We fit out small open motor boats and need a pedestal for the driver's seat. It stands on the deck, adjusts in height, swivels, and slides fore and aft, so that drivers of different builds can share one boat.

1. Volume is 10,000 a year. This is a middle-priced product: cost matters, but not at the expense of a firm seat.
2. It fixes to the deck with six 1/4 in bolts, evenly spaced on a 203.2 mm circle. It may take up a circle of deck 260 mm across at most.
3. The seat fixes to it with four 1/4 in screws on a 133.4 mm square.
4. The seat's underside is no more than 400 mm above the deck at the lowest setting, with at least 130 mm of adjustment.
5. The driver changes the height with one hand while seated. A 50 kg adult can lower it by sitting. Empty, with a 5 kg seat on it, it rises by itself.
6. The slide travels at least 115 mm, locks in steps of 12 mm or less, and holds 1,000 N fore and aft.
7. The seat turns full circle and locks facing forward. It also holds at any other heading the driver picks, against a twist of 65 N m.
8. It carries a sitter of 1,000 N anywhere in the slide's travel, and 1.5 times that without permanent set.
9. No control needs more than 65 N of hand force. A careless 80 N pull on a control does not bend it.
10. The seat comes off without tools for winter storage, but cannot lift off in use.
11. Mass without the seat is 6 kg at most.
12. It lives outdoors in sun, rain and spray and is hosed down, mostly on fresh water, with some boats on the coast.

## Design

I draw the pedestal upside down, standing on its seat face, because it will be assembled that way. Heights in the drawing therefore run from the seat towards the deck.

**Weight and tipping need separate paths**

The governing downward load is 1,500 N, the sitter at 1.5 times. With the seat right back on its slide, the middle of the seat's screw pattern stands 70 mm from the column's axis. The tipping moment is 1,500 N × 0.070 m = 105 N m.

A pinned telescopic post is the cheap way to adjust height, but the driver would have to stand up to use it. A locking gas spring, with its release button on the column's axis, meets the one-handed need at any heading. I choose one of 300 N. The seat and the whole pedestal together weigh about 100 N, so the empty seat rises, and a 50 kg adult (490 N) has some 190 N to spare to push it down.

Office chairs let the spring's own column take the bending. If the bare 10 mm rod had to take it here, the stress would be 105 N m / 98 mm³ = 1,070 MPa. So the spring carries thrust only, and two telescoping aluminium tubes round it carry the moment.

The inner post is 60.3 mm (2-3/8 in) with a 3.2 mm wall. Bending is worst at full height, where the slide's 1,000 N fore and aft acts 262 mm from the collar's mouth. With the 105 N m of tipping, that gives only 367 N m / 7,800 mm³ = 47 MPa, against some 240 MPa for 6061-T6, so strength does not set its size. It has to house the 28 mm spring in its adapter, and a large radius keeps the swivel lock's forces down. The outer tube is 73 mm with a 4 mm wall. An acetal collar in its mouth and two acetal half shells on the post's lower end guide the post. At full height these bearings span 90.5 mm between their outer ends. With 0.15 mm of play on each sliding face, the column lets the seat rock 0.45/90.5 + 0.3/57.5 rad, about 0.6° each way.

The height stack is tight. At the lowest setting it is 303.5 mm of spring cylinder, 10 mm of rubber bumper, a 15 mm spacer, a 2 mm thrust washer, 9 mm of dish in the support plate and 8.5 mm up from the deck. That makes 348 mm, and 31 mm remains above the spring for slide, latch and valve lever. The total is 379 mm.

The acetal spacer is there for fingers. Without it the collar would stop 15 mm from the swivel socket, and a finger needs 25 mm. With it the gap is 30 mm, and 137 mm of the spring's 152 mm stroke remains.

The support plate is S355 steel, 2.5 mm thick, screwed under the base's hub by three M5 screws, each taking 500 N. Its dish rises 9 mm into the hub. With a flat plate in the same place, the rod's end would stand 1.3 mm into the deck.

**Holding a heading**

A clamp alone would hold any heading. Squeezing the post from two sides with friction of 0.2, 65 N m needs 65,000 / (2 × 0.2 × 30.15) = 5.4 kN. An M8 screw then needs about 0.2 × 8 × 5,400 = 8.6 N m, which nobody puts into a 51 mm knob. At a comfortable 2 N m the clamp gives about 15 N m.

So I add a positive latch. A hardened stainless nose drops into one of twelve notches in the spring's adapter. The force there is 65 N m / 26.8 mm = 2.4 kN, on about 33 mm² of flank: 74 MPa, against 160 MPa for the die-cast alloy. The nose is a wedge, which takes up the notch's play. The knob stays as a drag control for the headings between. Its stud pushes a shoe against a flexible tongue of the swivel's acetal liner.

The torque leaves the post by a lengthwise groove. The zinc key on the outer tube has a tongue that runs in it at every height.

One paddle works latch and valve in turn. Its crank swings the latch, whose nose clears the notch first; further lift brings the latch's tail against the gas button. At full lift the valve needs 120 N at 28 mm from the latch's pivot, and the latch spring adds 115 N at 24 mm, together 6.1 N m. Through the 21 mm eye, the 22 mm crank and a 132 mm paddle arm that is 48 N. With friction I estimate 56 N.

The nose also hooks behind a lip on the adapter, and a lug in the mount runs behind a bayonet flange. The seat comes off only with the paddle fully lifted and the seat twisted to one gate at 165°, between two notches.

**The slide**

The slide plate is one extrusion with a channel along each side. Acetal glides on the mount's edges run in the channels. They are 190.5 mm long, so the middle of the seat's pattern stays between their ends at both stops.

A friction lock would need 1,000 / 0.2 = 5 kN of clamping, which the driver would have to release and restore each time. Instead a notched bar turns with a rod beside the rail and drops over three teeth on the mount. The pitch is 10.8 mm. If one tooth takes all 1,000 N on about 9 mm² of flat flank, it sees some 110 MPa. The nuts of the rod's bearing blocks sit in the channel and stop the glide. They leave 130 mm, and twelve pitches make 129.6 mm, so it locks at both ends.

An 80 N pull on the height paddle puts 80 N × 0.132 m = 10.6 N m into a 6 mm rod, or about 500 MPa. Mild steel would bend, so both levers are 42CrMo4 hardened to 38 HRC, with a yield near 1,000 MPa.

**Making 10,000 a year**

Base, mount and adapter are complex hollow shapes that earn dies: A380 pressure die castings, with drafted walls mostly near 4 mm and the fits of base and adapter machined. The mount's platform is cored along its middle but left the full 6 mm thick at its corners, where the glides load it. Slide plate, lock bar, shoe and post have constant sections, so they are extruded and sawn. The outer tube is sawn from stock tube. Bearings, spacer, grips and knob are moulded. The support plate, latch and retainer are stamped. The gas spring, screws, nuts, washers, latch pin and clip are bought.

Assembly starts by pressing the outer tube into the base and swaging its end into the hub's cone. Shoe, liner and knob go into the mount. The post, with its adapter, enters at the bayonet's gate and is turned. Height lever and latch follow, then the gas spring, pressed into its taper, the latch spring and the retainer. Collar and guide shells go on, the base and tube come down over the post, and the key goes in. Bumper, spacer, washer, support plate and rod clip close the column. Last come the glides, slide plate, stop nuts and slide lock.

**Check against the brief**

The model still lacks the changes named below. They hold up its release, save the stainless parts, which hold up only coastal sales.

- Volume and price: the processes suit 10,000 a year; not costed. A firm seat isn't shown: the slide's play has to be added to the column's 0.6° each way, and the whole tried by sitters.
- Deck: met, six holes on 203.2 mm, 229 mm across.
- Seat pattern: met, 133.4 mm square; each end of the slide's travel bares one pair of slots.
- Height: met, 379 mm lowest with 137 mm of adjustment.
- Seated adjustment: missed upwards. To raise the seat, the driver must take most of their weight on their feet, as the spring lifts just 300 N. No spring that sinks under 50 kg lifts a 1,000 N sitter, so I ask the buyer: will half-standing do? The empty seat rises: met by the force sums. Sinking under 50 kg is to be tested: with the seat at the end of its slide, the guides can add 2 × 0.2 × 490 × 70 / 90.5 = 150 N of friction.
- Slide: met for travel (129.6 mm) and step (10.8 mm). The 1,000 N hold is to be tested at full height, where it also puts 1,000 N × 0.516 m = 516 N m into the base.
- Swivel: full circle and the forward lock are met. Holding any heading is missed: 65 N m is held only every 30°, subject to test, and between notches the knob gives 10 to 20 N m of drag. The socket's mouth must be slit and drawn shut by a screw with a clamp lever, in place of shoe and knob. Screw and casting then each pull half the squeeze: 4.3 N m / 0.15 m = 29 N, or 43 N if friction is as low as the 10 N m implies; the lever's swing and the slit mouth's strength have to be worked out.
- Sitter: to be tested. At 1,500 N I estimate 130 of 160 MPa at the mount's corners and 260 of 355 MPa in the support plate.
- Hand force: about 56 N at the height paddle, 8 to 13 N at the slide (more with the stiffer spring, but below 65 N) and 2 N m / 0.051 m = 39 N on each side of the knob (29 to 43 N at the clamp lever), to be tested.
- Careless pull: the levers' rods hold by calculation; the clamp lever with its screw and the staked joint between slide lever and lock bar are to be tested.
- Seat removal: met, without tools. Staying on in use: met except at 165° with the paddle fully up, where an upward pull lifts the seat off. A separate sprung pull pin behind the bayonet flange must hold the seat there; its place has to be worked out.
- Mass: estimated 5.2 kg, to be weighed.
- Weather: not yet met on fresh water. The levers are drawn only blackened, which rusts in rain, so they need a zinc-flake coat; the plastics need UV-stabilised grades. Missed on the coast, where even coated steel levers, gas spring and support plate will rust once the coat wears, and salt pits the latch's 420 steel. Those boats need levers and latch of 17-4 PH, a duplex plate and a stainless gas spring, at a higher price.

The weak spots that follow must all be cured before release. The slide paddle is light enough to be knocked open. Its torsion spring must be stiffened, to a force set by test below 65 N. In a hard slam the toes of the mount's gussets may bed in locally. They need a longer run-out, sized once the slam's load is worked out. The press fits of the liner and of the gas spring's taper are finer than their scatter, so some will be loose, though the load seats both against shoulders. The liner needs crush ribs, and the adapter's shoulder must lie deeper, so that the taper grips before the spring bottoms.

design.py (build123d, millimetres) builds the pieces and their assembly, and ends with product, the parts list, where each made piece names the folder of its shop programs. Its other words: bodies: what moves as one, the first standing still; joins: how the copies of a body hold; joints: a tree, each at 0 in the pose drawn; after: joints that move first; holds_by: the pair that keeps a setting, or hand, or load; stops: copies that meet at the end of a range; couples: gears, screws, belts and cables; followers: pushed along until they touch; springs: their two ends; order: each copy with the way it comes from, and how far; show: about six seconds of the product at work; comes_out: pulls right out; limbs: a latch, tab or flap that bends as part of its piece; carries: the load of its use; yearly: how many are made in a year; spec: the ratings, loads, sizes and flows of such a product. Part 1 of 2:

FILE: design.py
"""Gas-lift boat seat pedestal with swivel and slide, lying upside down on its seat face. Front is -y."""
from functools import cache
from math import acos, atan2, cos, degrees, hypot, radians, sin, tan

from build123d import *


# Settings
HEIGHT, STROKE = 383, 137  # seat face to deck
LOWEST, SPACER_H = 379, 15  # the spacer keeps a finger's room between collar and socket
HEADING = 9
DRAFT, MOULD_DRAFT = 2, 0.5  # die castings, mouldings

# Slide plate; y from its front end
PLATE_W, PLATE_L, PLATE_T, PLATE_Y = 192, 356, 3, -193.5
WALL_X, LIP_X, LEDGE_Z, LIP_Z, RAIL_H = 92, 81, 8.5, 20, 24
SEAT_PATTERN, SLOT_W, PLATE_HOLE = 133.4, 9.5, 7.5  # 5-1/4 in seat pattern, for 1/4 in screws
SEAT_SLOTS = [(19.5, 26), (80, 19.5), (342.5, 18)]  # y, length
SEAT_SLOTS += [(121 + i * SEAT_PATTERN, 14) for i in (0, 1)]  # the square pattern; each end of the slide's travel bares one pair
SEAT_HOLES = [(32.5, 9.5), (72, 56), (72, 105), (72, 279)]
BOLT_X, BOLT_YS, BOLT_HOLE = 86.5, (12, PLATE_L - 12), 6.6
GLIDE_H, GLIDE_W, GLIDE_T, GLIDE_X = 11, 12, 2.5, WALL_X - 0.5
GLIDE_L, GLIDE_Y = 190.5, -4.7  # the slide locks at either stop, 12 notches apart

# Slide lock; sections about the rod's axis
ROD_D, ROD_BEND, CROSS_HOLE = 6, 10, 2.5
LOCK_X, LOCK_Z, LOCK_SWING = 99.5, 30, 15
LOCK_ARM_Y, LOCK_ARM_ANGLE, LOCK_ARM = -207, 38, 10.5
BLOCK_L, BLOCK_R, BLOCK_T, BLOCK_REACH, BLOCK_BORE = 18, 6, 4.5, 22, ROD_D + 0.2
BAR_Y = PLATE_Y + BOLT_YS[0] + BLOCK_L / 2 + 0.5
BAR_L = BOLT_YS[1] - BOLT_YS[0] - BLOCK_L - 1
BARREL_R, BAR_BORE, BAR_REACH, BAR_TOP, WEB_T, HEEL = 5.5, 6.3, 27, 4, 2.8, 11
PITCH, NOTCHES, NOTCH_W, NOTCH_X, NOTCH_Y = 10.8, 19, 6, -20.7, 57
STAKES, CRIMPS, STAKE_L, STAKE_DEPTH = (13.5, 43), (268, 299), 10, 1.3
KEYSEAT_L, KEYSEAT_W, KEYSEAT_DEPTH = 9.5, 3, 1.4  # in the rod, under the stakes
GAP_Y, GAP_L, GAP_X = 275.5, 16, -10  # room for the torsion spring
WIRE, COIL_R, COIL_PITCH, COIL_TURNS, LEG = 2.4, 5, 2.6, 4, 12
COIL_SHIFT, COIL_WAY = COIL_R - (WIRE + ROD_D) / 2 - 0.05, 45  # its legs push the coil aside until it bears on the rod

# Paddle grip
GRIP_L, GRIP_W, GRIP_T, GRIP_HOLD, GRIP_KEY = 96, 30, 3.6, 70, 60
BAND_X, BAND_L, PAD_T = 68, 3.6, 8

# Mount; z from the seat face
DECK_LOW = LEDGE_Z + GLIDE_T
DECK_TOP = LEDGE_Z + GLIDE_H - GLIDE_T
DECK_L, EAR_X, EAR_Y, RUNNER_X = 91, 79, 94, GLIDE_X - GLIDE_T
RUNNER_FRONT, RUNNER_BACK = [GLIDE_Y + way * (GLIDE_L / 2 - GLIDE_T - 0.3) for way in (-1, 1)]
CAST_WALL, BELL_FOOT, BELL_R, BELL_Z, NECK_Z = 4, 68, 61, 64, 69
SOCKET_R, SOCKET_TOP, MOUTH_R = 40.3, 95, 36
SOCKET_BORE, FLOOR_LOW, FLOOR_TOP, KEYWAY_W, KEYWAY_DEPTH = (33, 34.1), 30, 34, 5, 1.7
DRAINS, DRAIN_R = (35, 90, 145, 290), 43.5  # one for each bay of the bell
RELIEF = 40  # the platform is cored so far to each side of its middle lines; its corners are solid
GUSSET_AT, GUSSET_L, GUSSET_Z = (28, 51), 47, (58, 24)
TEETH, FIRST_TOOTH, TOOTH_W, TOOTH_X, PAD_X, PAD_Z = 3, 9, 5.2, 77.5, 71, 33.5
KNOB_ANGLE, KNOB_Z, SLOT_Y, SLOT_TOP = -56, 79, -83.5, 49
POCKET_R, POCKET_W, POCKET_Z, POCKET_WALL = 45, 27, 69, 7.6

# Height lever and swivel latch. Lifting the paddle draws the latch out of its notch; lifting it further opens the gas valve and draws back its hook,
LEVER_X, LEVER_Z, LEVER_Y = -22, DECK_LOW + ROD_D / 2, -100
RISE_L, RISE_ANGLE, ARM_L, ARM_ANGLE = 31, 53, 22, 19
CRANK_Y, CRANK_L, EYE_D = -7, 28, 6.9  # the crank passes through an eye of the latch
LATCH_T, LATCH_SLOT, LATCH_BOSS, LATCH_IN, LATCH_OUT = 4, 5.1, 7.5, 6.5, 10  # it swings in to a notch, and out to the gas cylinder
NOSE_Z, NOSE_H, WEDGE_L, WEDGE_ANGLE = 42.5, 10, 4, 8
PIN_D, PIN_L, PIN_Y = 5, 16, -28  # in line with the nose, so that a pull on the seat can't open it
PIN_Z = DECK_LOW + PIN_D / 2
SPRING_D, SPRING_WIRE, SPRING_L, SPRING_FREE, SPRING_Y = 16, 2, 28, 40, -52
RETAINER_T, RETAINER_HOLE, RETAINER_SCREWS = 3, 4.5, [(-29.5, -13.5), (14, -32), (-13, -60), (13, -60)]
SPRING_PEG_D, SPRING_PEG_H, RETAINER_TAP, RETAINER_DRILL = 11.4, 1.8, 14.5, 17

# Swivel clamp
LINER_T, LINER_FIT, TONGUE_R, TONGUE_L, SLIT_W = 2.5, 0.04, SOCKET_BORE[1], 40, 2.4
SHOE_W, SHOE_L, SHOE_FLOOR, SHOE_BACK, SHOE_LIP, SHOE_HOLE = 24, 23, 38.5, 43.8, 2, 8.4
STUD_D, STUD_L, STUD_PITCH = 8, 35, 1.25
SHANK_D, SHANK_Z, HEAD_Z, KNOB_L, KNOB_D, FLUTES = 18, 24.5, 81, 100, 51, 8  # z from the stud's tip
CAP_D, CAP_T, SPIGOT_D, SPIGOT_L = 45, 2, 16, 3

# Column
POST_D, POST_WALL, TUBE_D, TUBE_WALL = 60.3, 3.2, 73, 4  # 2-3/8 in post, 2-7/8 in tube
POST_R, TUBE_R, PLAY = POST_D / 2, TUBE_D / 2, 0.15  # play a side where the plastic bearings bear
GROOVE_W, GROOVE_DEPTH, GROOVE_WALL = 7, 3, 3
COLLAR_Z, COLLAR_R, COLLAR_H, COLLAR_T, SLEEVE_L = 129, 40.5, 9.5, 3.5, 57
KEY_Z, KEY_W, KEY_H, KEY_T, KEY_SCREWS = 170, 36, 29, 3.5, (-17.5, 17.5)
KEY_SLOT_L, KEY_SLOT_W = 25, GROOVE_W
GUIDE_L, GUIDE_R, GUIDE_GAP, PEG_D, PEG_HOLE, PEGS = 27, TUBE_R - TUBE_WALL - PLAY, 10, 8, 8.3, (90, 270)
PLUG_SCREWS, SINK = (45, 165, 285), 0.4
ADAPTER_Z, LIP_T, CROWN_H, PLUG_L, NECK_D, NECK_L, SHOULDER_BORE = FLOOR_TOP + LINER_T, 5, 17.5, 20, 32, 10.5, 22
BAYONET_R, BAYONET_T, BAYONET_W, GATE = 19.5, 3.2, 10, 165  # a lug of the mount runs behind the neck's flange, and passes its gate at this one heading
DETENTS, CROWN_R, DETENT_R = 12, 28.4, 23.5  # notches in line with the deck holes and midway between them
POST_Z, PLUG_D = ADAPTER_Z + CROWN_H, POST_D - 2 * POST_WALL - 0.3

# Base; z from the deck face
BASE_R, RIM_H, RIM_T, DOME_SLOPE = 114.5, 11.5, 4.5, 29
DECK_HOLES, DECK_CIRCLE, DECK_HOLE, BOSS_R, BOSS_Z, BOLT_SEAT = 6, 203.2, 7.5, 16.5, 1.5, 6.5  # 8 in circle, 1/4 in bolts
HUB_R, HUB_Z, SCREW_R = 42, 8.5, 37.5
HUB_TOP, SEAT_Z, HUB_BORE, LUG_BORE, LUG_DRILL, BOSS_TOP = 68, 24, 72.4, 66, 12.5, 40
FLARE_L, FLARE_ANGLE, LUG_NOTCH = 13, 6, 12  # the tube's end passes the lugs and is swaged out into the hub's cone
TUBE_END_D, TUBE_END_L = HUB_BORE + 0.1, HUB_TOP - SEAT_Z + FLARE_L  # turned, knurled and pressed in
EASED_D, EASED_L, EASED_RAMP = 65.4, TUBE_END_L + 5, 3  # the tube's end is bored out, as the hub closes it on the guide bushing
DISC_D, DISC_T, DISH_DEPTH, DISH_FLOOR, DISH_BEND, DISC_HOLE = 86, 2.5, 9, 8.5, 6.5, 5.5
DISC_Z = HEIGHT - HUB_Z
POST_L = LOWEST - SPACER_H - HUB_Z - 3 - POST_Z
TUBE_Z = COLLAR_Z + COLLAR_T
TUBE_L = HEIGHT - SEAT_Z + FLARE_L - TUBE_Z

# Gas spring, chair type
GAS_D, GAS_TIP, TAPER_L, GAS_Z, GAS_ROD, GAS_STUD = 28, 26.3, 32, 31, 10, 8
BUTTON_D, BUTTON_STROKE = 8, 3.5  # until it is flush; the valve is open after 2.5
BUMPER_D, BUMPER_BORE, BUMPER_H, THRUST_T = 26, GAS_ROD - 0.4, 10, 2
SPACER_D, SPACER_BORE = 20, GAS_ROD + 0.3
SHOULDER_Z = DISC_Z - DISH_DEPTH - THRUST_T
GAS_L = SHOULDER_Z - SPACER_H - BUMPER_H - (HEIGHT - LOWEST) - GAS_Z
CLIP_Z = THRUST_T + DISC_T + 1.6 + 0.7  # washer and end play

UP = (Align.CENTER, Align.CENTER, Align.MIN)
DOWN = (Align.CENTER, Align.CENTER, Align.MAX)


def polar(r, angle):
    return r * cos(radians(angle)), r * sin(radians(angle))


def lean(height, angle=MOULD_DRAFT):
    return height * tan(radians(angle))


def level(z):
    return Plane.XY.offset(z)


def outline(*corners):
    """A face through corners (x, y) or (x, y, radius)."""
    with BuildSketch() as sketch:
        Polygon(*[c[:2] for c in corners], align=None)
        for x, y, *radius in corners:
            if radius:
                fillet(sketch.vertices().sort_by_distance((x, y))[0], radius[0])
    face = sketch.face()
    return face if face.normal_at().Z > 0 else -face


def turned(*corners):
    """A body of revolution about z, from corners (r, z) or (r, z, radius)."""
    with BuildPart() as body:
        with BuildSketch(Plane.XZ):
            add(outline(*corners))
        revolve(axis=Axis.Z)
    return body.part


def block(x0, x1, y0, y1, z0, z1, radius=0.8, draft=DRAFT):
    """A round-cornered block that has these sizes at z0 and narrows toward z1."""
    with BuildPart() as body:
        with BuildSketch(Plane(((x0 + x1) / 2, (y0 + y1) / 2, z0), (1, 0, 0), (0, 0, z1 - z0))):
            RectangleRounded(x1 - x0, y1 - y0, radius + lean(abs(z1 - z0), draft))
        extrude(amount=abs(z1 - z0), taper=draft)
    return body.part


def web(corners, thick, z0, draft=DRAFT):
    """A rib with this outline in the x-z plane; it is `thick` at z0 and thins with draft (negative: downward)."""
    with BuildPart() as body:
        with BuildSketch(Plane.XZ):
            add(corners if isinstance(corners, Face) else outline(*corners))
        extrude(amount=thick + 10, both=True)
        with BuildSketch(Plane.YZ):
            box = body.part.bounding_box()
            low, high = [(thick / 2 - lean(z - z0, draft), z) for z in (box.min.Z - 1, box.max.Z + 1)]
            add(outline(low, high, (-high[0], high[1]), (-low[0], low[1])))
        extrude(amount=BASE_R + 1, both=True, mode=Mode.INTERSECT)
    return body.part


# ---------------------------------------------------------------- slide
def plate_section():
    half = [(LIP_X + 1, 0, 0.5), (LIP_X + 2, LEDGE_Z - PLATE_T, 0.5), (WALL_X, LEDGE_Z - PLATE_T, 0.5), (WALL_X, 0, 0.5),
            (PLATE_W / 2, 0, 1), (PLATE_W / 2, RAIL_H, 0.5), (LIP_X, RAIL_H, 1.5), (LIP_X, LIP_Z, 1.5), (WALL_X, LIP_Z, 0.5),
            (WALL_X, LEDGE_Z, 0.5), (LIP_X - 0.5, LEDGE_Z, 1.5), (LIP_X - 1.5, PLATE_T, 1)]
    return outline(*half, *[(-x, z, r) for x, z, r in reversed(half)])


def make_slide_plate():
    with BuildPart() as plate:
        with BuildSketch(Plane.XZ):
            add(plate_section())
        extrude(amount=-PLATE_L)
        with BuildSketch():
            for y, length in SEAT_SLOTS:
                with Locations((-SEAT_PATTERN / 2, y), (SEAT_PATTERN / 2, y)):
                    SlotOverall(length, SLOT_W, rotation=90)
            with Locations(*[(side * x, y) for x, y in SEAT_HOLES for side in (-1, 1)]):
                Circle(PLATE_HOLE / 2)
        extrude(amount=PLATE_T, mode=Mode.SUBTRACT)
        with Locations(*[(BOLT_X, y, LIP_Z) for y in BOLT_YS]):
            Cylinder(BOLT_HOLE / 2, RAIL_H, align=UP, mode=Mode.SUBTRACT)
    return plate.part


def make_glide():
    """A shoe over the platform's edge; on the lock's side its ends meet the stop nuts."""
    with BuildPart() as glide:
        with BuildSketch():
            Rectangle(GLIDE_H, GLIDE_L)
        extrude(amount=GLIDE_W, taper=MOULD_DRAFT)
        fillet(glide.faces().sort_by(Axis.Z)[-1].edges(), 1)
        with BuildSketch():
            Rectangle(*[size - 2 * GLIDE_T + 2 * lean(GLIDE_W - GLIDE_T) for size in (GLIDE_H, GLIDE_L)])
        extrude(amount=GLIDE_W - GLIDE_T, taper=MOULD_DRAFT, mode=Mode.SUBTRACT)
    return glide.part


def bar_section():
    """Barrel, web that rests on the rail, arched locking flange, and a heel that meets the rail at full swing."""
    low = RAIL_H - LOCK_Z
    heel = (PLATE_W / 2 - LOCK_X + HEEL * sin(radians(LOCK_SWING))) / cos(radians(LOCK_SWING))
    with BuildSketch() as section:
        add(outline((0, 0), (-4, low + WEB_T), (-14, low + WEB_T, 1), (-14.5, BAR_TOP, 2.5), (-22, BAR_TOP, 10), (-BAR_REACH, 2, 1),
                    (-BAR_REACH, -1.2, 0.6), (-21.5, BAR_TOP - 3, 7), (-17.3, BAR_TOP - 3, 0.6), (-17, low, 2), (heel, low, 0.5),
                    (heel, -HEEL, 0.4), (heel + 2.5, -HEEL, 1), (heel + 3.5, 0)))
        Circle(BARREL_R)
        Circle(BAR_BORE / 2, mode=Mode.SUBTRACT)
    return section.face()


def lock_bar_blank():
    with BuildPart() as bar:
        with BuildSketch(Plane.XZ):
            add(bar_section())
        extrude(amount=-BAR_L)
        with BuildSketch():
            with Locations(*[(NOTCH_X - NOTCH_W * 1.5, NOTCH_Y + i * PITCH) for i in range(NOTCHES)]):
                SlotOverall(NOTCH_W * 3, NOTCH_W)
            with Locations((GAP_X, GAP_Y)):
                Rectangle(BAR_REACH, GAP_L, align=Align.MIN)
        extrude(amount=HEEL + 1, both=True, mode=Mode.SUBTRACT)
    return bar.part


def keyseat():
    with BuildPart() as seat:
        with BuildSketch(level(ROD_D / 2 - KEYSEAT_DEPTH)):
            SlotOverall(KEYSEAT_L, KEYSEAT_W, rotation=90)
        extrude(amount=KEYSEAT_DEPTH + 0.2)
    return seat.part


def make_lock_bar():
    with BuildPart() as bar:
        add(lock_bar_blank())
        for y in STAKES + CRIMPS:  # each dent closes the barrel on the rod
            with Locations((0, y, BARREL_R - STAKE_DEPTH)):
                Box(2 * BARREL_R, STAKE_L, BARREL_R, align=UP, mode=Mode.SUBTRACT)
            with BuildSketch(Plane.XZ.offset(-y)):
                Circle(BAR_BORE / 2 + 0.5)
                Circle(ROD_D / 2, mode=Mode.SUBTRACT)
            extrude(amount=STAKE_L / 2, both=True)
        with Locations(*[(0, y) for y in STAKES]):  # the front two drive a lug into their keyseats
            add(keyseat())
    return bar.part


def pivot_bore():
    return Cone(BLOCK_BORE / 2 + lean(BLOCK_L), BLOCK_BORE / 2, BLOCK_L, rotation=(90, 0, 0), mode=Mode.PRIVATE)


def make_pivot_block():
    low = RAIL_H - LOCK_Z
    with BuildPart() as pivot:
        with BuildSketch(Plane.XZ):
            add(outline((-BLOCK_REACH, low), (BLOCK_R + 0.1, low), (BLOCK_R, BLOCK_R, BLOCK_R - 0.2), (0.1 - BLOCK_R, BLOCK_R, BLOCK_R - 0.2),
                        (-BLOCK_R, low + BLOCK_T, 0.8), (0.1 - BLOCK_REACH, low + BLOCK_T, 0.8)))
        extrude(amount=BLOCK_L / 2, both=True)
        add(block(-BLOCK_REACH - 0.2, BLOCK_R + 0.3, -BLOCK_L / 2, BLOCK_L / 2, low, BLOCK_R + 1, 1, MOULD_DRAFT), mode=Mode.INTERSECT)
        add(pivot_bore(), mode=Mode.SUBTRACT)
        with Locations((BOLT_X - LOCK_X, 0)):
            Cylinder(BOLT_HOLE / 2, 2 * BLOCK_R, mode=Mode.SUBTRACT)
    return pivot.part


COIL_X, COIL_Z = [axis + shift for axis, shift in zip((LOCK_X, LOCK_Z), polar(COIL_SHIFT, COIL_WAY))]


def spring_angles():
    """Where the legs leave the coil: one bears on the rail's corner, the other on the lock bar's web."""
    corners = [(PLATE_W / 2 - COIL_X - 0.1, RAIL_H - COIL_Z - 0.1, -1), (LOCK_X + GAP_X - COIL_X, RAIL_H + WEB_T - COIL_Z, 1)]
    start, end = [degrees(atan2(z, x) + way * acos((COIL_R + WIRE / 2) / hypot(x, z))) for x, z, way in corners]
    return start, (start - end) % 360 + 360 * COIL_TURNS


COIL_START, WOUND = spring_angles()


def make_torsion_spring():
    with BuildPart() as spring:
        with BuildLine():
            coil = Helix(COIL_PITCH, COIL_PITCH * WOUND / 360, COIL_R, lefthand=True)
        with BuildSketch(Plane(coil @ 0, z_dir=(0, 1, 0))):
            Circle(WIRE / 2)
        sweep(path=Wire([coil.edge().trim(i / 20, (i + 1) / 20) for i in range(20)]), is_frenet=True)
        for face in spring.faces().filter_by(GeomType.PLANE):  # the legs
            extrude(face, LEG)
    return spring.part


# ---------------------------------------------------------------- levers
def along(point, length, angle):
    x, z = polar(length, angle)
    return Vector(point) + (x, 0, z)


SLIDE_GRIP = Plane(along((0, 0, 0), LOCK_ARM, LOCK_ARM_ANGLE), along((0, 0, 0), 1, LOCK_ARM_ANGLE), along((0, 0, 0), 1, LOCK_ARM_ANGLE + 90))
SLIDE_PATH = [Vector(0, BAR_Y + BAR_L + BLOCK_L - LOCK_ARM_Y, 0), Vector(), SLIDE_GRIP.from_local_coords((GRIP_HOLD, 0, 0))]
KNEE = along((0, LEVER_Y, 0), RISE_L, 180 - RISE_ANGLE)
HEIGHT_GRIP = Plane(along(KNEE, ARM_L, 180 - ARM_ANGLE), along((0, 0, 0), 1, 180 - ARM_ANGLE), along((0, 0, 0), 1, 90 - ARM_ANGLE))
HEIGHT_PATH = [Vector(CRANK_L, CRANK_Y, 0), Vector(0, CRANK_Y, 0), Vector(0, LEVER_Y, 0), KNEE, HEIGHT_GRIP.from_local_coords((GRIP_HOLD, 0, 0))]


def lever(path, grip):
    with BuildPart() as rod:
        with BuildLine():
            FilletPolyline(*path, radius=ROD_BEND)
        with BuildSketch(Plane(path[0], z_dir=path[1] - path[0])):
            Circle(ROD_D / 2)
        sweep()
        with Locations(grip * Location((GRIP_KEY, 0, 0), (90, 0, 0))):  # keys the moulded grip
            Cylinder(CROSS_HOLE / 2, 2 * ROD_D, mode=Mode.SUBTRACT)
    return rod.part


def make_height_lever():
    return lever(HEIGHT_PATH, HEIGHT_GRIP)


def make_slide_lever():
    with BuildPart() as rod:
        add(lever(SLIDE_PATH, SLIDE_GRIP))
        with Locations(*[(0, BAR_Y + y - LOCK_ARM_Y, 0) for y in STAKES]):
            add(keyseat(), mode=Mode.SUBTRACT)
    return rod.part


def grip_insert():
    """The end of a lever, as it lies in its grip."""
    with BuildPart() as rod:
        with BuildSketch(Plane.YZ.offset(GRIP_HOLD)):
            Circle(ROD_D / 2)
        extrude(amount=-GRIP_HOLD - LOCK_ARM)
        with Locations(Location((GRIP_KEY, 0, 0), (90, 0, 0))):
            Cylinder(CROSS_HOLE / 2, 2 * ROD_D, mode=Mode.SUBTRACT)
    return rod.part

def grip_body():
    w, pad = GRIP_W / 2, BAND_X + BAND_L
    with BuildPart() as half:
        with BuildSketch():  # blade
            add(outline((1.5, -3), (9, -12.5, 14), (BAND_X + 1, -w + 0.5), (BAND_X + 1, w - 0.5), (9, 12.5, 14), (1.5, 3)))
        extrude(amount=GRIP_T / 2)
        fillet(half.faces().sort_by(Axis.Z)[-1].edges(), 1.4)
        with BuildPart(mode=Mode.PRIVATE) as thumb:  # thumb pad with a sunk panel
            with BuildSketch():
                add(outline((BAND_X + 1, -w), (GRIP_L, -w + 0.5, 10), (GRIP_L, w - 0.5, 10), (BAND_X + 1, w)))
            extrude(amount=PAD_T / 2, taper=5)
            fillet(thumb.faces().sort_by(Axis.Z)[-1].edges(), 1.2)
            add(block(pad - 0.3, GRIP_L - 2.6, 3 - w, w - 3, PAD_T / 2 + 0.1, GRIP_T / 2, 1.5, 15) & block(0, GRIP_L - 2.4, 2.8 - w, w - 2.8, PAD_T / 2 + 0.1, GRIP_T / 2 - 1, 6.5, 15), mode=Mode.SUBTRACT)
        add(thumb.part)
        mirror(about=Plane.XY)
    with BuildPart() as grip:
        add(half.part)
        for x, width, thick in ((0, 9, 8.6), (14, 13, 10.6), (BAND_X + 1, 17, 11.6)):  # spine over the rod
            with BuildSketch(Plane.YZ.offset(x)):
                Ellipse(width / 2, thick / 2)
        loft(ruled=True)
        with BuildPart(mode=Mode.PRIVATE) as band:
            with BuildSketch(Plane.YZ.offset(BAND_X)):
                SlotOverall(GRIP_W + 4.5, PAD_T + 4.6)
            extrude(amount=BAND_L)
            fillet(band.edges().filter_by(Plane.YZ), 1.6)
        add(band.part)
    return grip.part


def make_grip():
    with BuildPart() as grip:
        add(grip_body())
        add(grip_insert(), mode=Mode.SUBTRACT)
    return grip.part

# ---------------------------------------------------------------- mount
def tooth_ys():
    return [BAR_Y + NOTCH_Y + (FIRST_TOOTH + i) * PITCH for i in range(TEETH)]


@cache
def mount_outside():
    """Platform, bell and socket, with gussets, latch ribs, toothed pad and the clamp's pocket."""
    back = [(RUNNER_X, RUNNER_BACK, 1), (EAR_X, RUNNER_BACK, 0.5), (EAR_X, EAR_Y, 1), (71, 101, 9), (54, DECK_L, 25)]
    with BuildPart() as mount:
        with BuildSketch(level(DECK_LOW)):
            add(outline((-RUNNER_X, RUNNER_FRONT, 1), (-EAR_X - 2, RUNNER_FRONT, 1), (-EAR_X, -DECK_L, 1), (57, -DECK_L, 20), (74, -103, 4), (EAR_X, -103, 2),
                        (EAR_X, RUNNER_FRONT, 0.5), (RUNNER_X, RUNNER_FRONT, 1), *back, *[(-x, y, r) for x, y, r in reversed(back)]))
        extrude(amount=DECK_TOP - DECK_LOW, taper=DRAFT)
        add(turned((0, DECK_LOW), (BELL_FOOT + 7, DECK_LOW), (BELL_FOOT + 7, DECK_TOP), (BELL_FOOT, DECK_TOP, 7), (BELL_R, BELL_Z, 5), (SOCKET_R - 4, NECK_Z + 1), (0, NECK_Z + 1)))
        with BuildSketch(level(BELL_Z).rotated((0, 0, KNOB_ANGLE))) as socket:
            Circle(SOCKET_R + lean(SOCKET_TOP - BELL_Z, DRAFT))
            Rectangle(POCKET_R + POCKET_WALL + 0.5, POCKET_W + 10, align=(Align.MIN, Align.CENTER))
            fillet(socket.vertices().filter_by(lambda v: v.X > 0), 6)
        extrude(amount=SOCKET_TOP - BELL_Z, taper=DRAFT)
        fillet(mount.faces().sort_by(Axis.Z)[-1].edges(), 1.2)
        fillet(mount.edges().filter_by(lambda e: BELL_Z + 1.5 < e.bounding_box().min.Z and e.bounding_box().max.Z < NECK_Z + 2), 2.5)
        gusset = web([(0, DECK_TOP - 1), (GUSSET_L + 1, DECK_TOP - 1), (GUSSET_L, GUSSET_Z[1], 4), (0, GUSSET_Z[0])], 3.4, GUSSET_Z[0], 2.5)
        gusset = gusset.fillet(1.5, [e for e in gusset.edges() if abs(e.center().Y) > 1 and e.center().X > 5 and e.center().Z > DECK_TOP])
        for sx, sy, angle in ((1, 1, 45), (-1, 1, 135), (-1, -1, 225), (1, -1, 315)):
            add(Location((sx * GUSSET_AT[0], sy * GUSSET_AT[1]), angle) * gusset)
            fillet(mount.edges(Select.NEW), 3)
        add(web([(58, DECK_TOP - 1), (86.3, DECK_TOP - 1), (86, 20, 2), (64, 51, 2), (58, 51)], 18, DECK_TOP, 3).rotate(Axis.Z, -90))  # latch ribs
        add(Pos(0, -84) * web([(-29, DECK_TOP - 1), (29, DECK_TOP - 1), (28, 18.5, 1), (9, 24, 2), (-9, 24, 2), (-28, 18.5, 1)], 5, DECK_TOP, 4))  # gable
        add(Pos(0, -DECK_L + 5.5) * web([(-29, DECK_TOP - 1), (29, DECK_TOP - 1), (27.5, 20.5, 3), (-27.5, 20.5, 3)], 10, DECK_TOP, 4))  # over the lever's bearing
        ys = tooth_ys()
        add(block(BELL_R - 8, PAD_X + 0.5, ys[0] - 5.5, ys[-1] + 5.5, DECK_TOP - 1, PAD_Z - 1, 1.5))
        fillet(mount.edges(Select.NEW), 1.5)
        for y in ys:
            add(block(PAD_X - 6, TOOTH_X + 0.6, y - TOOTH_W / 2 - 0.6, y + TOOTH_W / 2 + 0.6, DECK_TOP - 1, PAD_Z, 2))
        with Locations(Rot(0, 0, KNOB_ANGLE)):
            add(block(25, POCKET_R, -POCKET_W / 2, POCKET_W / 2, SOCKET_TOP, POCKET_Z, 1), mode=Mode.SUBTRACT)
            root, w = SOCKET_TOP - TONGUE_L - 1, SHOE_W / 2 + 0.5  # relief behind the liner's tongue
            add(block(25, POCKET_R, -w, w, POCKET_Z, root, 0.5, 1) & turned((0, root), (TONGUE_R - 0.3, root), (TONGUE_R, POCKET_Z), (0, POCKET_Z)), mode=Mode.SUBTRACT)
            with Locations(*[(POCKET_R - 0.5, side * (POCKET_W / 2 - 2.6), POCKET_Z) for side in (-1, 1)]):
                Cone(2.2, 3.1, SOCKET_TOP - POCKET_Z, align=UP, mode=Mode.SUBTRACT)
        add(turned((0, FLOOR_TOP), (SOCKET_BORE[0], FLOOR_TOP, 1), (SOCKET_BORE[1], SOCKET_TOP), (0, SOCKET_TOP)), mode=Mode.SUBTRACT)
        with Locations((0, 0, SOCKET_TOP)):  # for the liner's rim
            Cone(MOUTH_R + 0.1, MOUTH_R + 0.3, LINER_T + 0.4, align=DOWN, mode=Mode.SUBTRACT)
        add(block(-KEYWAY_W / 2, KEYWAY_W / 2, 25, SOCKET_BORE[1] + KEYWAY_DEPTH, SOCKET_TOP, FLOOR_TOP, 0.5, 1), mode=Mode.SUBTRACT)  # keyway for the liner
        with BuildSketch(level(DECK_TOP)):
            with PolarLocations(92, 4, 45):
                SlotOverall(31, 8)
        extrude(amount=DECK_LOW - DECK_TOP, taper=3, mode=Mode.SUBTRACT)
    return mount.part


@cache
def mount_hollow():
    """The room under the bell, less its ribs and bosses, and the seats of lever and latch."""
    roof = SOCKET_BORE[0] + CAST_WALL
    bell = turned((0, DECK_LOW), (BELL_FOOT + 4, DECK_LOW), (BELL_FOOT + 4, DECK_TOP - CAST_WALL), (BELL_FOOT - 3.4, DECK_TOP - CAST_WALL, 8), (BELL_R - 3.5, BELL_Z - 3.3, 2), (roof + 1.2, NECK_Z - CAST_WALL, 1.5),
                  (roof, FLOOR_LOW, 1.5), (BAYONET_R + 1.2, FLOOR_LOW), (BAYONET_R + 1, FLOOR_TOP), (0, FLOOR_TOP))
    slot = block(-LATCH_SLOT / 2, LATCH_SLOT / 2, SLOT_Y, -NECK_D / 2, DECK_LOW, NECK_Z, 0.5, 0.5)
    with BuildPart() as hollow:
        add(bell)
        add(block(-EAR_X + 3, EAR_X - 3, -RELIEF, RELIEF, DECK_LOW, DECK_TOP - CAST_WALL, 3, 10))
        add(block(-RELIEF, RELIEF, -DECK_L + 6, DECK_L - 6, DECK_LOW, DECK_TOP - CAST_WALL, 3, 10))
        add(block(BELL_R - 12, PAD_X - 3, tooth_ys()[0] - 1.5, tooth_ys()[-1] + 1.5, DECK_LOW, PAD_Z - 5, 1.5))
        add(block(-BAYONET_W / 2, BAYONET_W / 2, NECK_D / 2 + 0.8, BAYONET_R + 4, FLOOR_TOP, FLOOR_LOW), mode=Mode.SUBTRACT)  # the bayonet's lug
        with PolarLocations(0, 4, 45):
            add(web([(roof - 2, FLOOR_LOW + 3), (BELL_FOOT, FLOOR_LOW + 3), (BELL_FOOT, NECK_Z), (roof - 2, NECK_Z)], 2.5, FLOOR_LOW, -1.3), mode=Mode.SUBTRACT)
        for y0, y1 in ((-DECK_L, SPRING_Y + 5), (-roof - 3.5, PIN_Y + 6)):  # cheeks of the latch
            add(block(-7.5, 7.5, y0, y1, NECK_Z, DECK_LOW, 1, 1), mode=Mode.SUBTRACT)
        add(block(LEVER_X - 8, 11, -DECK_L - 2, -BELL_FOOT + 3, DECK_TOP, DECK_LOW, 1, 4), mode=Mode.SUBTRACT)  # bosses for the cradles
        add(block(LEVER_X - 8, LEVER_X + 7, CRANK_Y - ROD_BEND - 5.5, CRANK_Y - ROD_BEND + 1, FLOOR_TOP, DECK_LOW, 1), mode=Mode.SUBTRACT)
        add(block(-PIN_L / 2 - 3.5, PIN_L / 2 + 3.5, PIN_Y - 5.5, PIN_Y + 5.5, FLOOR_TOP, DECK_LOW, 1), mode=Mode.SUBTRACT)
        with Locations(*[(x, y, DECK_LOW) for x, y in RETAINER_SCREWS]):
            Cone(4.2, 4.2 + lean(NECK_Z - DECK_LOW, 1), NECK_Z - DECK_LOW, align=UP, mode=Mode.SUBTRACT)
        add(slot & (bell + [block(-10, 10, y0, y1, DECK_LOW, z) for y0, y1, z in ((-DECK_L, 0, SLOT_TOP), (SPRING_Y, 0, POST_Z + 1), (-DECK_L, -BELL_R - 0.5, POST_Z))]))
        add(block(-SPRING_D / 2 - 1.2, SPRING_D / 2 + 1.2, SPRING_Y - 13, SPRING_Y + 12.3, DECK_LOW, DECK_LOW + SPRING_L + 4.5, SPRING_D / 2, 1))  # room for the spring to lean
        for x, y, length, width, turn in ((LEVER_X, -DECK_L / 2 - 5, DECK_L, ROD_D + 0.3, 0), (0, PIN_Y, PIN_L + 0.6, PIN_D + 0.1, 90)):  # cradles
            with Locations(Location((x, y, DECK_LOW), turn)):
                add(web([(-width / 2 - 0.15, 0), (width / 2 + 0.15, 0), (width / 2 - 0.05, width, width / 2 - 0.1), (0.05 - width / 2, width, width / 2 - 0.1)], length, 0, 3))
        add(Pos(LEVER_X, -69, DECK_LOW) * web([(-3.7, 0), (3.7, 0), (3.4, 12, 3), (-3.4, 12, 3)], 24, 0))  # window over the lever
        with Locations(*[(*polar(DRAIN_R, a), BELL_Z - 2) for a in DRAINS]):
            Cone(2.1, 1.6, 11, align=UP)
    return hollow.part


def mount_casting():
    with BuildPart() as mount:
        add(mount_outside())
        add(mount_hollow(), mode=Mode.SUBTRACT)
    return mount.part


KNOB_PLANE = Plane((*polar(SHOE_FLOOR, KNOB_ANGLE), KNOB_Z), (0, 0, 1), (*polar(1, KNOB_ANGLE), 0))


def make_mount():
    with BuildPart() as mount:
        add(mount_casting())
        with Locations(KNOB_PLANE):
            Cylinder(STUD_D / 2, SHANK_Z, align=UP, mode=Mode.SUBTRACT)  # M8
        with Locations(*[(x, y, DECK_LOW) for x, y in RETAINER_SCREWS]):
            add(tapped(4, 3.3, RETAINER_TAP, RETAINER_DRILL), mode=Mode.SUBTRACT)
    return mount.part


def tapped(d, core, thread, depth):
    """A blind tapped hole from z = 0 upward."""
    return turned((0, 0), (d / 2, 0), (d / 2, thread), (core / 2, thread), (core / 2, depth), (0, depth + 0.3 * core))


EYE = (CRANK_Y + 0.15 - PIN_Y, LEVER_Z - PIN_Z)  # about the latch's pivot


def latch_section():
    """In y and z about its pivot: a nose that hooks behind the adapter's lip, an arm for the spring, and a tail with a pad for the gas button."""
    seat, top, throat, low = DECK_LOW + SPRING_L, NOSE_Z + NOSE_H, -POST_R - 4, PIN_Z - LATCH_BOSS
    pad = [(y, PIN_Z + (GAS_Z - PIN_Z) / cos(radians(LATCH_OUT)) - lean(y - PIN_Y, LATCH_OUT), 1.5) for y in (8, -5.5)]
    corners = [(PIN_Y - 5.2, low, LATCH_BOSS), (CRANK_Y + 4.5, low + 0.8, 6), (8, 19, 4), *pad, (-9.5, 22, 3), (PIN_Y + 3, 22, 6), (throat, 32, 6), (throat, NOSE_Z, 1), (-CROWN_R, NOSE_Z, 0.8), (-CROWN_R, top, 0.8),
               (SPRING_Y + 7, top, 10), (SPRING_Y - 14, seat + 3.5, 2), (SPRING_Y - 14, seat, 1.5), (SPRING_Y - 4.5, seat, 1), (SPRING_Y - 4, seat - 4, 2), (SPRING_Y + 4, seat - 4, 2),
               (SPRING_Y + 4.5, seat, 1), (SPRING_Y + 9.5, seat, 1), (SPRING_Y + 9.5, 30, 6)]
    with BuildSketch() as section:
        add(outline(*[(y - PIN_Y, z - PIN_Z, *r) for y, z, *r in corners]))
        with Locations(EYE):
            Circle(EYE_D / 2, mode=Mode.SUBTRACT)
        Circle(PIN_D / 2 + 0.05, mode=Mode.SUBTRACT)
    return section.face()


def make_swivel_latch():
    tip, bevel = -CROWN_R - PIN_Y, lean(WEDGE_L, WEDGE_ANGLE)
    with BuildPart() as latch:
        add(latch_section())
        extrude(amount=LATCH_T)
        with BuildSketch(Plane.XZ.offset(PIN_Z - NOSE_Z + 1)):  # the nose is a wedge, which takes up the notch's play
            for face, way in ((0, 1), (LATCH_T, -1)):
                add(outline((tip - WEDGE_L, face), (tip, face), (tip, face + way * bevel)))
        extrude(amount=-NOSE_H - 2, mode=Mode.SUBTRACT)
    return latch.part


def make_latch_spring():
    with BuildPart() as spring:
        Cylinder(SPRING_D / 2, SPRING_L, align=UP)
        Cylinder(SPRING_D / 2 - SPRING_WIRE, SPRING_L, align=UP, mode=Mode.SUBTRACT)
    return spring.part


RETAINER = [(-36.5, -6, 6), (-36.5, -88, 3), (21, -88, 3), (21, -19, 5), (4, -19, 2), (4, -37, 3), (-4, -37, 3), (-4, -19, 2), (-22.5, -19, 3), (-22.5, -6, 6)]


def make_retainer():
    """Shuts lever, latch pin and latch spring into the mount."""
    with BuildPart() as retainer:
        with BuildSketch():
            add(outline(*RETAINER))
            with Locations(*RETAINER_SCREWS):
                Circle(RETAINER_HOLE / 2, mode=Mode.SUBTRACT)
        extrude(amount=RETAINER_T)
        with Locations((0, SPRING_Y)):  # a half-sheared peg locates the spring
            Cylinder(SPRING_PEG_D / 2, RETAINER_T + SPRING_PEG_H, align=UP)
            Cylinder(SPRING_PEG_D / 2, SPRING_PEG_H, align=UP, mode=Mode.SUBTRACT)
    return retainer.part


# ---------------------------------------------------------------- swivel clamp
LINER_H, LINER_BORE = SOCKET_TOP - FLOOR_TOP, POST_R + PLAY


def liner_slot():
    """For the swivel latch, whose nose overhangs the liner's floor and keeps it in when the seat is off the post."""
    return block(-LATCH_SLOT / 2 - 0.4, LATCH_SLOT / 2 + 0.4, -POCKET_R, 1 - POST_R, 0, POST_Z + 1 - FLOOR_TOP, 0.5, 1).rotate(Axis.Z, -KNOB_ANGLE)


def liner_slits():
    return [block(POST_R - 6, MOUTH_R + 2, y, y + SLIT_W, LINER_H, LINER_H - TONGUE_L, 0.3, 0.7) for y in (SHOE_W / 2, -SHOE_W / 2 - SLIT_W)]


def liner_moulding():
    """A cup, keyed and pressed into the socket, with a free tongue at +x whose rim shuts the shoe in. The bore has draft, and stock for boring."""
    rim, neck, bore = LINER_H - LINER_T, BAYONET_R + 0.8, LINER_BORE - 0.1
    low, top = SOCKET_BORE[0] + LINER_FIT, SOCKET_BORE[1] + LINER_FIT - (SOCKET_BORE[1] - SOCKET_BORE[0]) * LINER_T / LINER_H
    with BuildPart() as liner:
        add(turned((neck, 0), (low, 0, 1.2), (top, rim), (MOUTH_R, rim), (MOUTH_R, LINER_H), (bore, LINER_H), (bore - lean(rim), LINER_T), (neck, LINER_T)))
        add(block(PLAY - KEYWAY_W / 2, KEYWAY_W / 2 - PLAY, POST_R + 1, SOCKET_BORE[1] + KEYWAY_DEPTH - PLAY, LINER_H, 0, 0.5, 1).rotate(Axis.Z, -KNOB_ANGLE))
        add([liner_slot(), *liner_slits()], mode=Mode.SUBTRACT)
    return liner.part


def make_liner():
    with BuildPart() as liner:
        add(liner_moulding())
        add(turned((0, LINER_T), (LINER_BORE, LINER_T), (LINER_BORE, LINER_H - 1), (LINER_BORE + 0.5, LINER_H), (0, LINER_H)), mode=Mode.SUBTRACT)
    return liner.part


def shoe_section():
    """Hollowed to the tongue; the stud's tip bears on the floor of its T-slot."""
    w, slot = SHOE_W / 2, SHOE_HOLE / 2 + 0.1
    half = [(30, w), (35.3, w, 1.2), (38, 6.8, 2), (SHOE_BACK, 6.8, 0.8), (SHOE_BACK, 2.5, 0.5), (SHOE_BACK - SHOE_LIP, 2.5, 0.5), (SHOE_BACK - SHOE_LIP, slot, 0.5), (SHOE_FLOOR, slot, 0.4)]
    with BuildSketch() as section:
        add(outline(*half, *[(x, -y, *r) for x, y, *r in reversed(half)]))
        Circle(TONGUE_R, mode=Mode.SUBTRACT)
    return section.face()


def make_shoe():
    with BuildPart() as shoe:
        add(shoe_section())
        extrude(amount=SHOE_L)
        with Locations(Location((SHOE_BACK - SHOE_LIP - 0.2, 0, KNOB_Z - POCKET_Z), (0, 90, 0))):  # the stud holds the shoe by this hole
            Cylinder(SHOE_HOLE / 2, 5, align=UP, mode=Mode.SUBTRACT)
    return shoe.part


def knob_flutes(grow=0):
    with BuildPart() as flutes:
        with PolarLocations(KNOB_D / 2 + 3, FLUTES, 180 / FLUTES):
            add(turned((0, HEAD_Z - 1), (7.3 + grow, HEAD_Z - 1), (6.8 + grow, KNOB_L - 5.5 + grow, 2), (0, KNOB_L - 4.5 + grow)))
    return flutes.part


def knob_outside():
    with BuildPart() as knob:
        add(turned((0, SHANK_Z), (SHANK_D / 2, SHANK_Z, 1.5), (SHANK_D / 2 + 0.8, HEAD_Z, 4), (KNOB_D / 2 - 0.6, HEAD_Z + 1, 3), (KNOB_D / 2, KNOB_L), (0, KNOB_L)))
        fillet(knob.faces().sort_by(Axis.Z)[-1].edges(), 1)
        add(knob_flutes(), mode=Mode.SUBTRACT)
    return knob.part


def knob_hollow():
    """Cored from the face, round a socket that centres the cap."""
    floor, seat, r = STUD_L + 8.5, KNOB_L - CAP_T, SPIGOT_D / 2
    with BuildPart() as hollow:
        add(turned((r + 2.8, HEAD_Z + 3.3, 0.8), (CAP_D / 2 - 1, HEAD_Z + 3.8, 0.8), (CAP_D / 2 - 0.7, seat), (r + 2.5, seat)))
        add(knob_flutes(2.5), mode=Mode.SUBTRACT)
        add(turned((0, floor), (r - lean(seat - floor, 1), floor, 1), (r, seat), (CAP_D / 2 + 0.2, seat), (CAP_D / 2 + 0.3, KNOB_L), (0, KNOB_L)))
    return hollow.part


def make_knob():
    with BuildPart() as knob:
        add(knob_outside())
        add(knob_hollow(), mode=Mode.SUBTRACT)
        with Locations((0, 0, STUD_L)):
            add(make_knob_stud(), mode=Mode.SUBTRACT)
    return knob.part


def make_knob_cap():
    r = SPIGOT_D / 2
    with BuildPart() as cap:
        add(turned((0, 0), (r - 1.5, 0, 0.4), (r - 1.3, -SPIGOT_L), (r - lean(SPIGOT_L, 1), -SPIGOT_L), (r, 0), (CAP_D / 2, 0), (CAP_D / 2 - 0.1, CAP_T, 0.8), (0, CAP_T)))
    return cap.part


# ---------------------------------------------------------------- column
RIB_W, RIB_R = GROOVE_W + 2 * GROOVE_WALL, POST_R - GROOVE_DEPTH - GROOVE_WALL


def post_section():
    with BuildSketch() as bore:
        Circle(POST_R - POST_WALL)
        with Locations((0, -RIB_R)):
            RectangleRounded(RIB_W, 12, 1, align=(Align.CENTER, Align.MAX), mode=Mode.SUBTRACT)
        fillet(bore.vertices().group_by(Axis.Y)[0], 0.5)
    with BuildSketch() as section:
        Circle(POST_R)
        with Locations((0, GROOVE_DEPTH - POST_R)):
            RectangleRounded(GROOVE_W, 8, 0.5, align=(Align.CENTER, Align.MAX), mode=Mode.SUBTRACT)
        fillet(section.vertices().group_by(Axis.Y)[0], 0.5)
        add(bore.sketch, mode=Mode.SUBTRACT)
    return section.face()


def radial(r, angle, z):
    """A place on the column whose z points outward; angle 0 is the groove."""
    way = (*polar(1, angle - 90), 0)
    return Plane(Vector(way) * r + (0, 0, z), (0, 0, 1), way).location


def make_post():
    with BuildPart() as post:
        add(post_section())
        extrude(amount=POST_L)
        with Locations(*[radial(POST_R, a, POST_L - GUIDE_L / 2) for a in PEGS]):  # for the guide bushing's pegs
            Cylinder(PEG_HOLE / 2, 10, mode=Mode.SUBTRACT)
        with Locations(*[radial(POST_R - SINK, a, PLUG_L / 2) for a in PLUG_SCREWS]):  # for the adapter's screws
            add(countersunk(4.3, 8.96), mode=Mode.SUBTRACT)
    return post.part


def countersunk(d, head):
    """A clearance hole from z = 0 downward, for a 90 degree head."""
    return turned((0, 1), (head / 2 + 1, 1), (d / 2, (d - head) / 2), (d / 2, -6), (0, -6))

def make_guide_bushing():
    """One of two half shells, pegged to the post and shut in by the outer tube."""
    with BuildPart() as guide:
        with BuildSketch(Plane(radial(GUIDE_GAP / 2, 0, 0))):
            Rectangle(GUIDE_L, TUBE_D)
        extrude(amount=GUIDE_R, taper=MOULD_DRAFT)
        add(turned((0, -GUIDE_L), (GUIDE_R, -GUIDE_L), (GUIDE_R, GUIDE_L / 2 - 2), (GUIDE_R - 1.2, GUIDE_L / 2 + 1), (0, GUIDE_L / 2 + 1)), mode=Mode.INTERSECT)  # with a lead-in
        Cylinder(POST_R, 2 * GUIDE_L, mode=Mode.SUBTRACT)
        with Locations(radial(POST_R + 1, 0, 0)):
            Cone(PEG_D / 2 - 0.1, PEG_D / 2, POST_WALL + 1, align=DOWN)
            Cone(2.1, 2, 2 * POST_WALL + 2.4, mode=Mode.SUBTRACT)
    return guide.part


def detent():
    """A notch of the adapter's crown, which fits the latch's wedge; it runs on through the plug, to leave the die."""
    bite = (NOSE_Z - PIN_Z) * sin(radians(LATCH_IN))
    sides = [(LATCH_T / 2 + lean(r - CROWN_R + bite - WEDGE_L, WEDGE_ANGLE), -r) for r in (DETENT_R, POST_R + 2)]
    with BuildPart() as notch:
        for z in (0, CROWN_H + PLUG_L):
            with BuildSketch(level(LIP_T + z)):
                add(outline(*[(side * (w + lean(z - 1, 1)), y + lean(z, 1), 0.6) for side in (1, -1) for w, y in sides[::side]]))
        loft()
    return notch.part


def taper_d(z):
    """The adapter's bore at z, tight on the gas spring's taper."""
    return GAS_TIP - 0.04 + (GAS_D - GAS_TIP) * (z + ADAPTER_Z - GAS_Z) / TAPER_L

def adapter_casting(stock=0):
    """A neck for the bayonet, a lip that the latch hooks behind, a notched crown, a plug that is keyed to the post's rib, and a hub in whose taper the gas spring bottoms."""
    plug, top, seat = PLUG_D / 2 + stock, CROWN_H + PLUG_L, GAS_Z - ADAPTER_Z
    hub, neck, lip, crown, d = seat + TAPER_L, BAYONET_R + stock, POST_R + stock, CROWN_R + stock, 0.4 if stock else 0
    with BuildPart() as adapter:
        add(turned((SHOULDER_BORE / 2 + 2, -NECK_L), (neck, -NECK_L), (neck + d / 2, -stock), (lip - 1, -stock), (lip, 1 - stock), (lip + d / 2, LIP_T), (crown + d, LIP_T), (crown, CROWN_H + stock),
                   (plug + d, CROWN_H + stock), (plug, top), (DETENT_R - 2, top), (DETENT_R - 2.6, LIP_T + 2, 1), (GAS_D / 2 + 2.7, LIP_T + 2, 1), (GAS_D / 2 + 2.3, hub),
                   (taper_d(hub) / 2 - stock, hub), (taper_d(seat + stock) / 2 - stock, seat + stock), (SHOULDER_BORE / 2, seat + stock), (SHOULDER_BORE / 2 + 0.1, seat - 1)))
        with PolarLocations(0, 4, 30):
            add(web([(GAS_D / 2 + 1, LIP_T), (DETENT_R - 1, LIP_T), (DETENT_R - 1, hub - 1), (GAS_D / 2 + 1, hub - 1)], 4, LIP_T))
        add(block(-RIB_W / 2 - 0.8, RIB_W / 2 + 0.8, -POST_R - 5, 0.8 - RIB_R, top, CROWN_H - 0.2, 0.5, 1.5), mode=Mode.SUBTRACT)
        add(block(-BAYONET_W / 2 - 1, BAYONET_W / 2 + 1, NECK_D / 2 - 0.5, BAYONET_R + 3, -NECK_L, -stock).rotate(Axis.Z, -GATE), mode=Mode.SUBTRACT)
        with PolarLocations(0, DETENTS):
            add(detent(), mode=Mode.SUBTRACT)
    return adapter.part


def make_adapter():
    with BuildPart() as adapter:
        add(adapter_casting())
        top, plug = CROWN_H + PLUG_L, PLUG_D / 2
        add(Pos(0, 0, BAYONET_T - NECK_L) * ring(NECK_D, POST_D, NECK_L - BAYONET_T), mode=Mode.SUBTRACT)
        add(turned((plug - 0.7, top), (plug + 0.7, top - 4), (plug + 0.7, top)), mode=Mode.SUBTRACT)
        with Locations(*[radial(plug, a, CROWN_H + PLUG_L / 2) for a in PLUG_SCREWS]):
            Cylinder(2, 14, mode=Mode.SUBTRACT)  # M4
    return adapter.part


LUGS = (90, 210, 330)  # of the base, for the support plate's screws


def outer_tube(flare):
    with BuildPart() as tube:
        bore, end, step, seat = TUBE_R - TUBE_WALL, TUBE_END_D / 2, TUBE_L - TUBE_END_L, TUBE_L - FLARE_L
        out = lean(FLARE_L - 1.5, flare)
        add(turned((bore, 0), (TUBE_R, 0), (TUBE_R, step), (end, step), (end, seat), (end + out, TUBE_L - 1.5), (end + out - 0.5, TUBE_L),
                   (EASED_D / 2 + lean(FLARE_L, flare), TUBE_L), (EASED_D / 2, seat), (EASED_D / 2, TUBE_L - EASED_L), (bore, TUBE_L - EASED_L - EASED_RAMP)))
        with Locations(*[Location((*polar(TUBE_R, a), seat), a) for a in LUGS]):
            Box(4 * TUBE_WALL, LUG_NOTCH, FLARE_L, align=UP, mode=Mode.SUBTRACT)
        with BuildSketch(Plane(radial(TUBE_R, 0, KEY_Z - TUBE_Z))):
            SlotOverall(KEY_SLOT_L, KEY_SLOT_W)
        extrude(amount=-5, mode=Mode.SUBTRACT)
        with Locations(*[radial(TUBE_R, a, KEY_Z - TUBE_Z) for a in KEY_SCREWS]):
            Cylinder(2, 10, mode=Mode.SUBTRACT)  # M4
    return tube.part


def make_outer_tube():
    return outer_tube(FLARE_ANGLE)


def collar_body():
    bore, seat = POST_R + PLAY, GUIDE_R
    return turned((bore, 0, 0.6), (COLLAR_R - 0.25, 0, 2.5), (COLLAR_R, COLLAR_H), (TUBE_R + PLAY + 0.1, COLLAR_H), (TUBE_R + PLAY, COLLAR_T), (seat, COLLAR_T),
                  (seat - lean(SLEEVE_L - COLLAR_T), SLEEVE_L, 0.3), (bore + lean(SLEEVE_L), SLEEVE_L))


def collar_windows():
    """For the key's tongue and the tips of its screws."""
    with BuildPart() as windows:
        with BuildSketch(Plane(radial(TUBE_R, 0, KEY_Z - COLLAR_Z))):
            SlotOverall(KEY_SLOT_L + 0.6, KEY_SLOT_W + 0.6)
            with Locations(*[(0, polar(TUBE_R - TUBE_WALL, a)[1]) for a in KEY_SCREWS]):
                Circle(3)
        extrude(amount=-11, taper=1)
    return windows.part


def make_collar():
    with BuildPart() as collar:
        add(collar_body())
        add(collar_windows(), mode=Mode.SUBTRACT)
    return collar.part


def key_casting():
    tip = POST_R - GROOVE_DEPTH + 0.3
    with BuildPart() as key:
        with BuildSketch(Plane(radial(POST_R, 0, 0))):
            RectangleRounded(KEY_H, KEY_W, 8)
        extrude(amount=12, taper=MOULD_DRAFT)
        Cylinder(TUBE_R + KEY_T, 2 * KEY_H, mode=Mode.INTERSECT)
        fillet(key.faces().sort_by(Axis.Y)[0].edges(), 1)
        Cylinder(TUBE_R, 2 * KEY_H, mode=Mode.SUBTRACT)
        with BuildSketch(Plane(radial(TUBE_R + 1, 0, 0))):  # tongue
            SlotOverall(KEY_SLOT_L - 0.1, KEY_SLOT_W - 0.1)
        extrude(amount=tip - TUBE_R - 1, taper=MOULD_DRAFT)
    return key.part


def make_key():
    with BuildPart() as key:
        add(key_casting())
        with Locations(*[radial(TUBE_R + KEY_T - 0.3, a, 0) for a in KEY_SCREWS]):
            add(countersunk(4.3, 8.7), mode=Mode.SUBTRACT)
    return key.part


# ---------------------------------------------------------------- base
def dome(r):
    return RIM_H + lean(BASE_R - r, DOME_SLOPE)


@cache
def base_outside():
    """Dome and hub, with the bolt seats sunk in; the bore has stock for boring."""
    with BuildPart() as base:
        add(turned((0, 0), (BASE_R, 0), (BASE_R - 0.4, RIM_H, 3), (HUB_R + 0.8, dome(HUB_R + 0.8), 3), (HUB_R + 0.4, HUB_TOP, 1.5), (0, HUB_TOP)))
        add(turned((0, HUB_TOP), (HUB_BORE / 2 - 0.25, HUB_TOP), (HUB_BORE / 2 - 0.8, SEAT_Z + 0.8), (0, SEAT_Z + 0.8)), mode=Mode.SUBTRACT)
        with BuildPart(mode=Mode.PRIVATE) as seat:
            with BuildSketch(level(BOSS_TOP)):
                with Locations((DECK_CIRCLE / 2 + 15, 0)):
                    SlotCenterToCenter(30, 2 * (BOSS_R - 3 + lean(BOSS_TOP - BOLT_SEAT, 6)))
            extrude(amount=BOLT_SEAT - BOSS_TOP, taper=6)
            fillet(seat.faces().sort_by(Axis.Z)[0].edges(), 1.5)
            with Locations((DECK_CIRCLE / 2, 0, BOSS_Z)):
                Cylinder(DECK_HOLE / 2, BOLT_SEAT - BOSS_Z, align=UP)
        with PolarLocations(0, DECK_HOLES, 30):
            add(seat.part, mode=Mode.SUBTRACT)
    return base.part
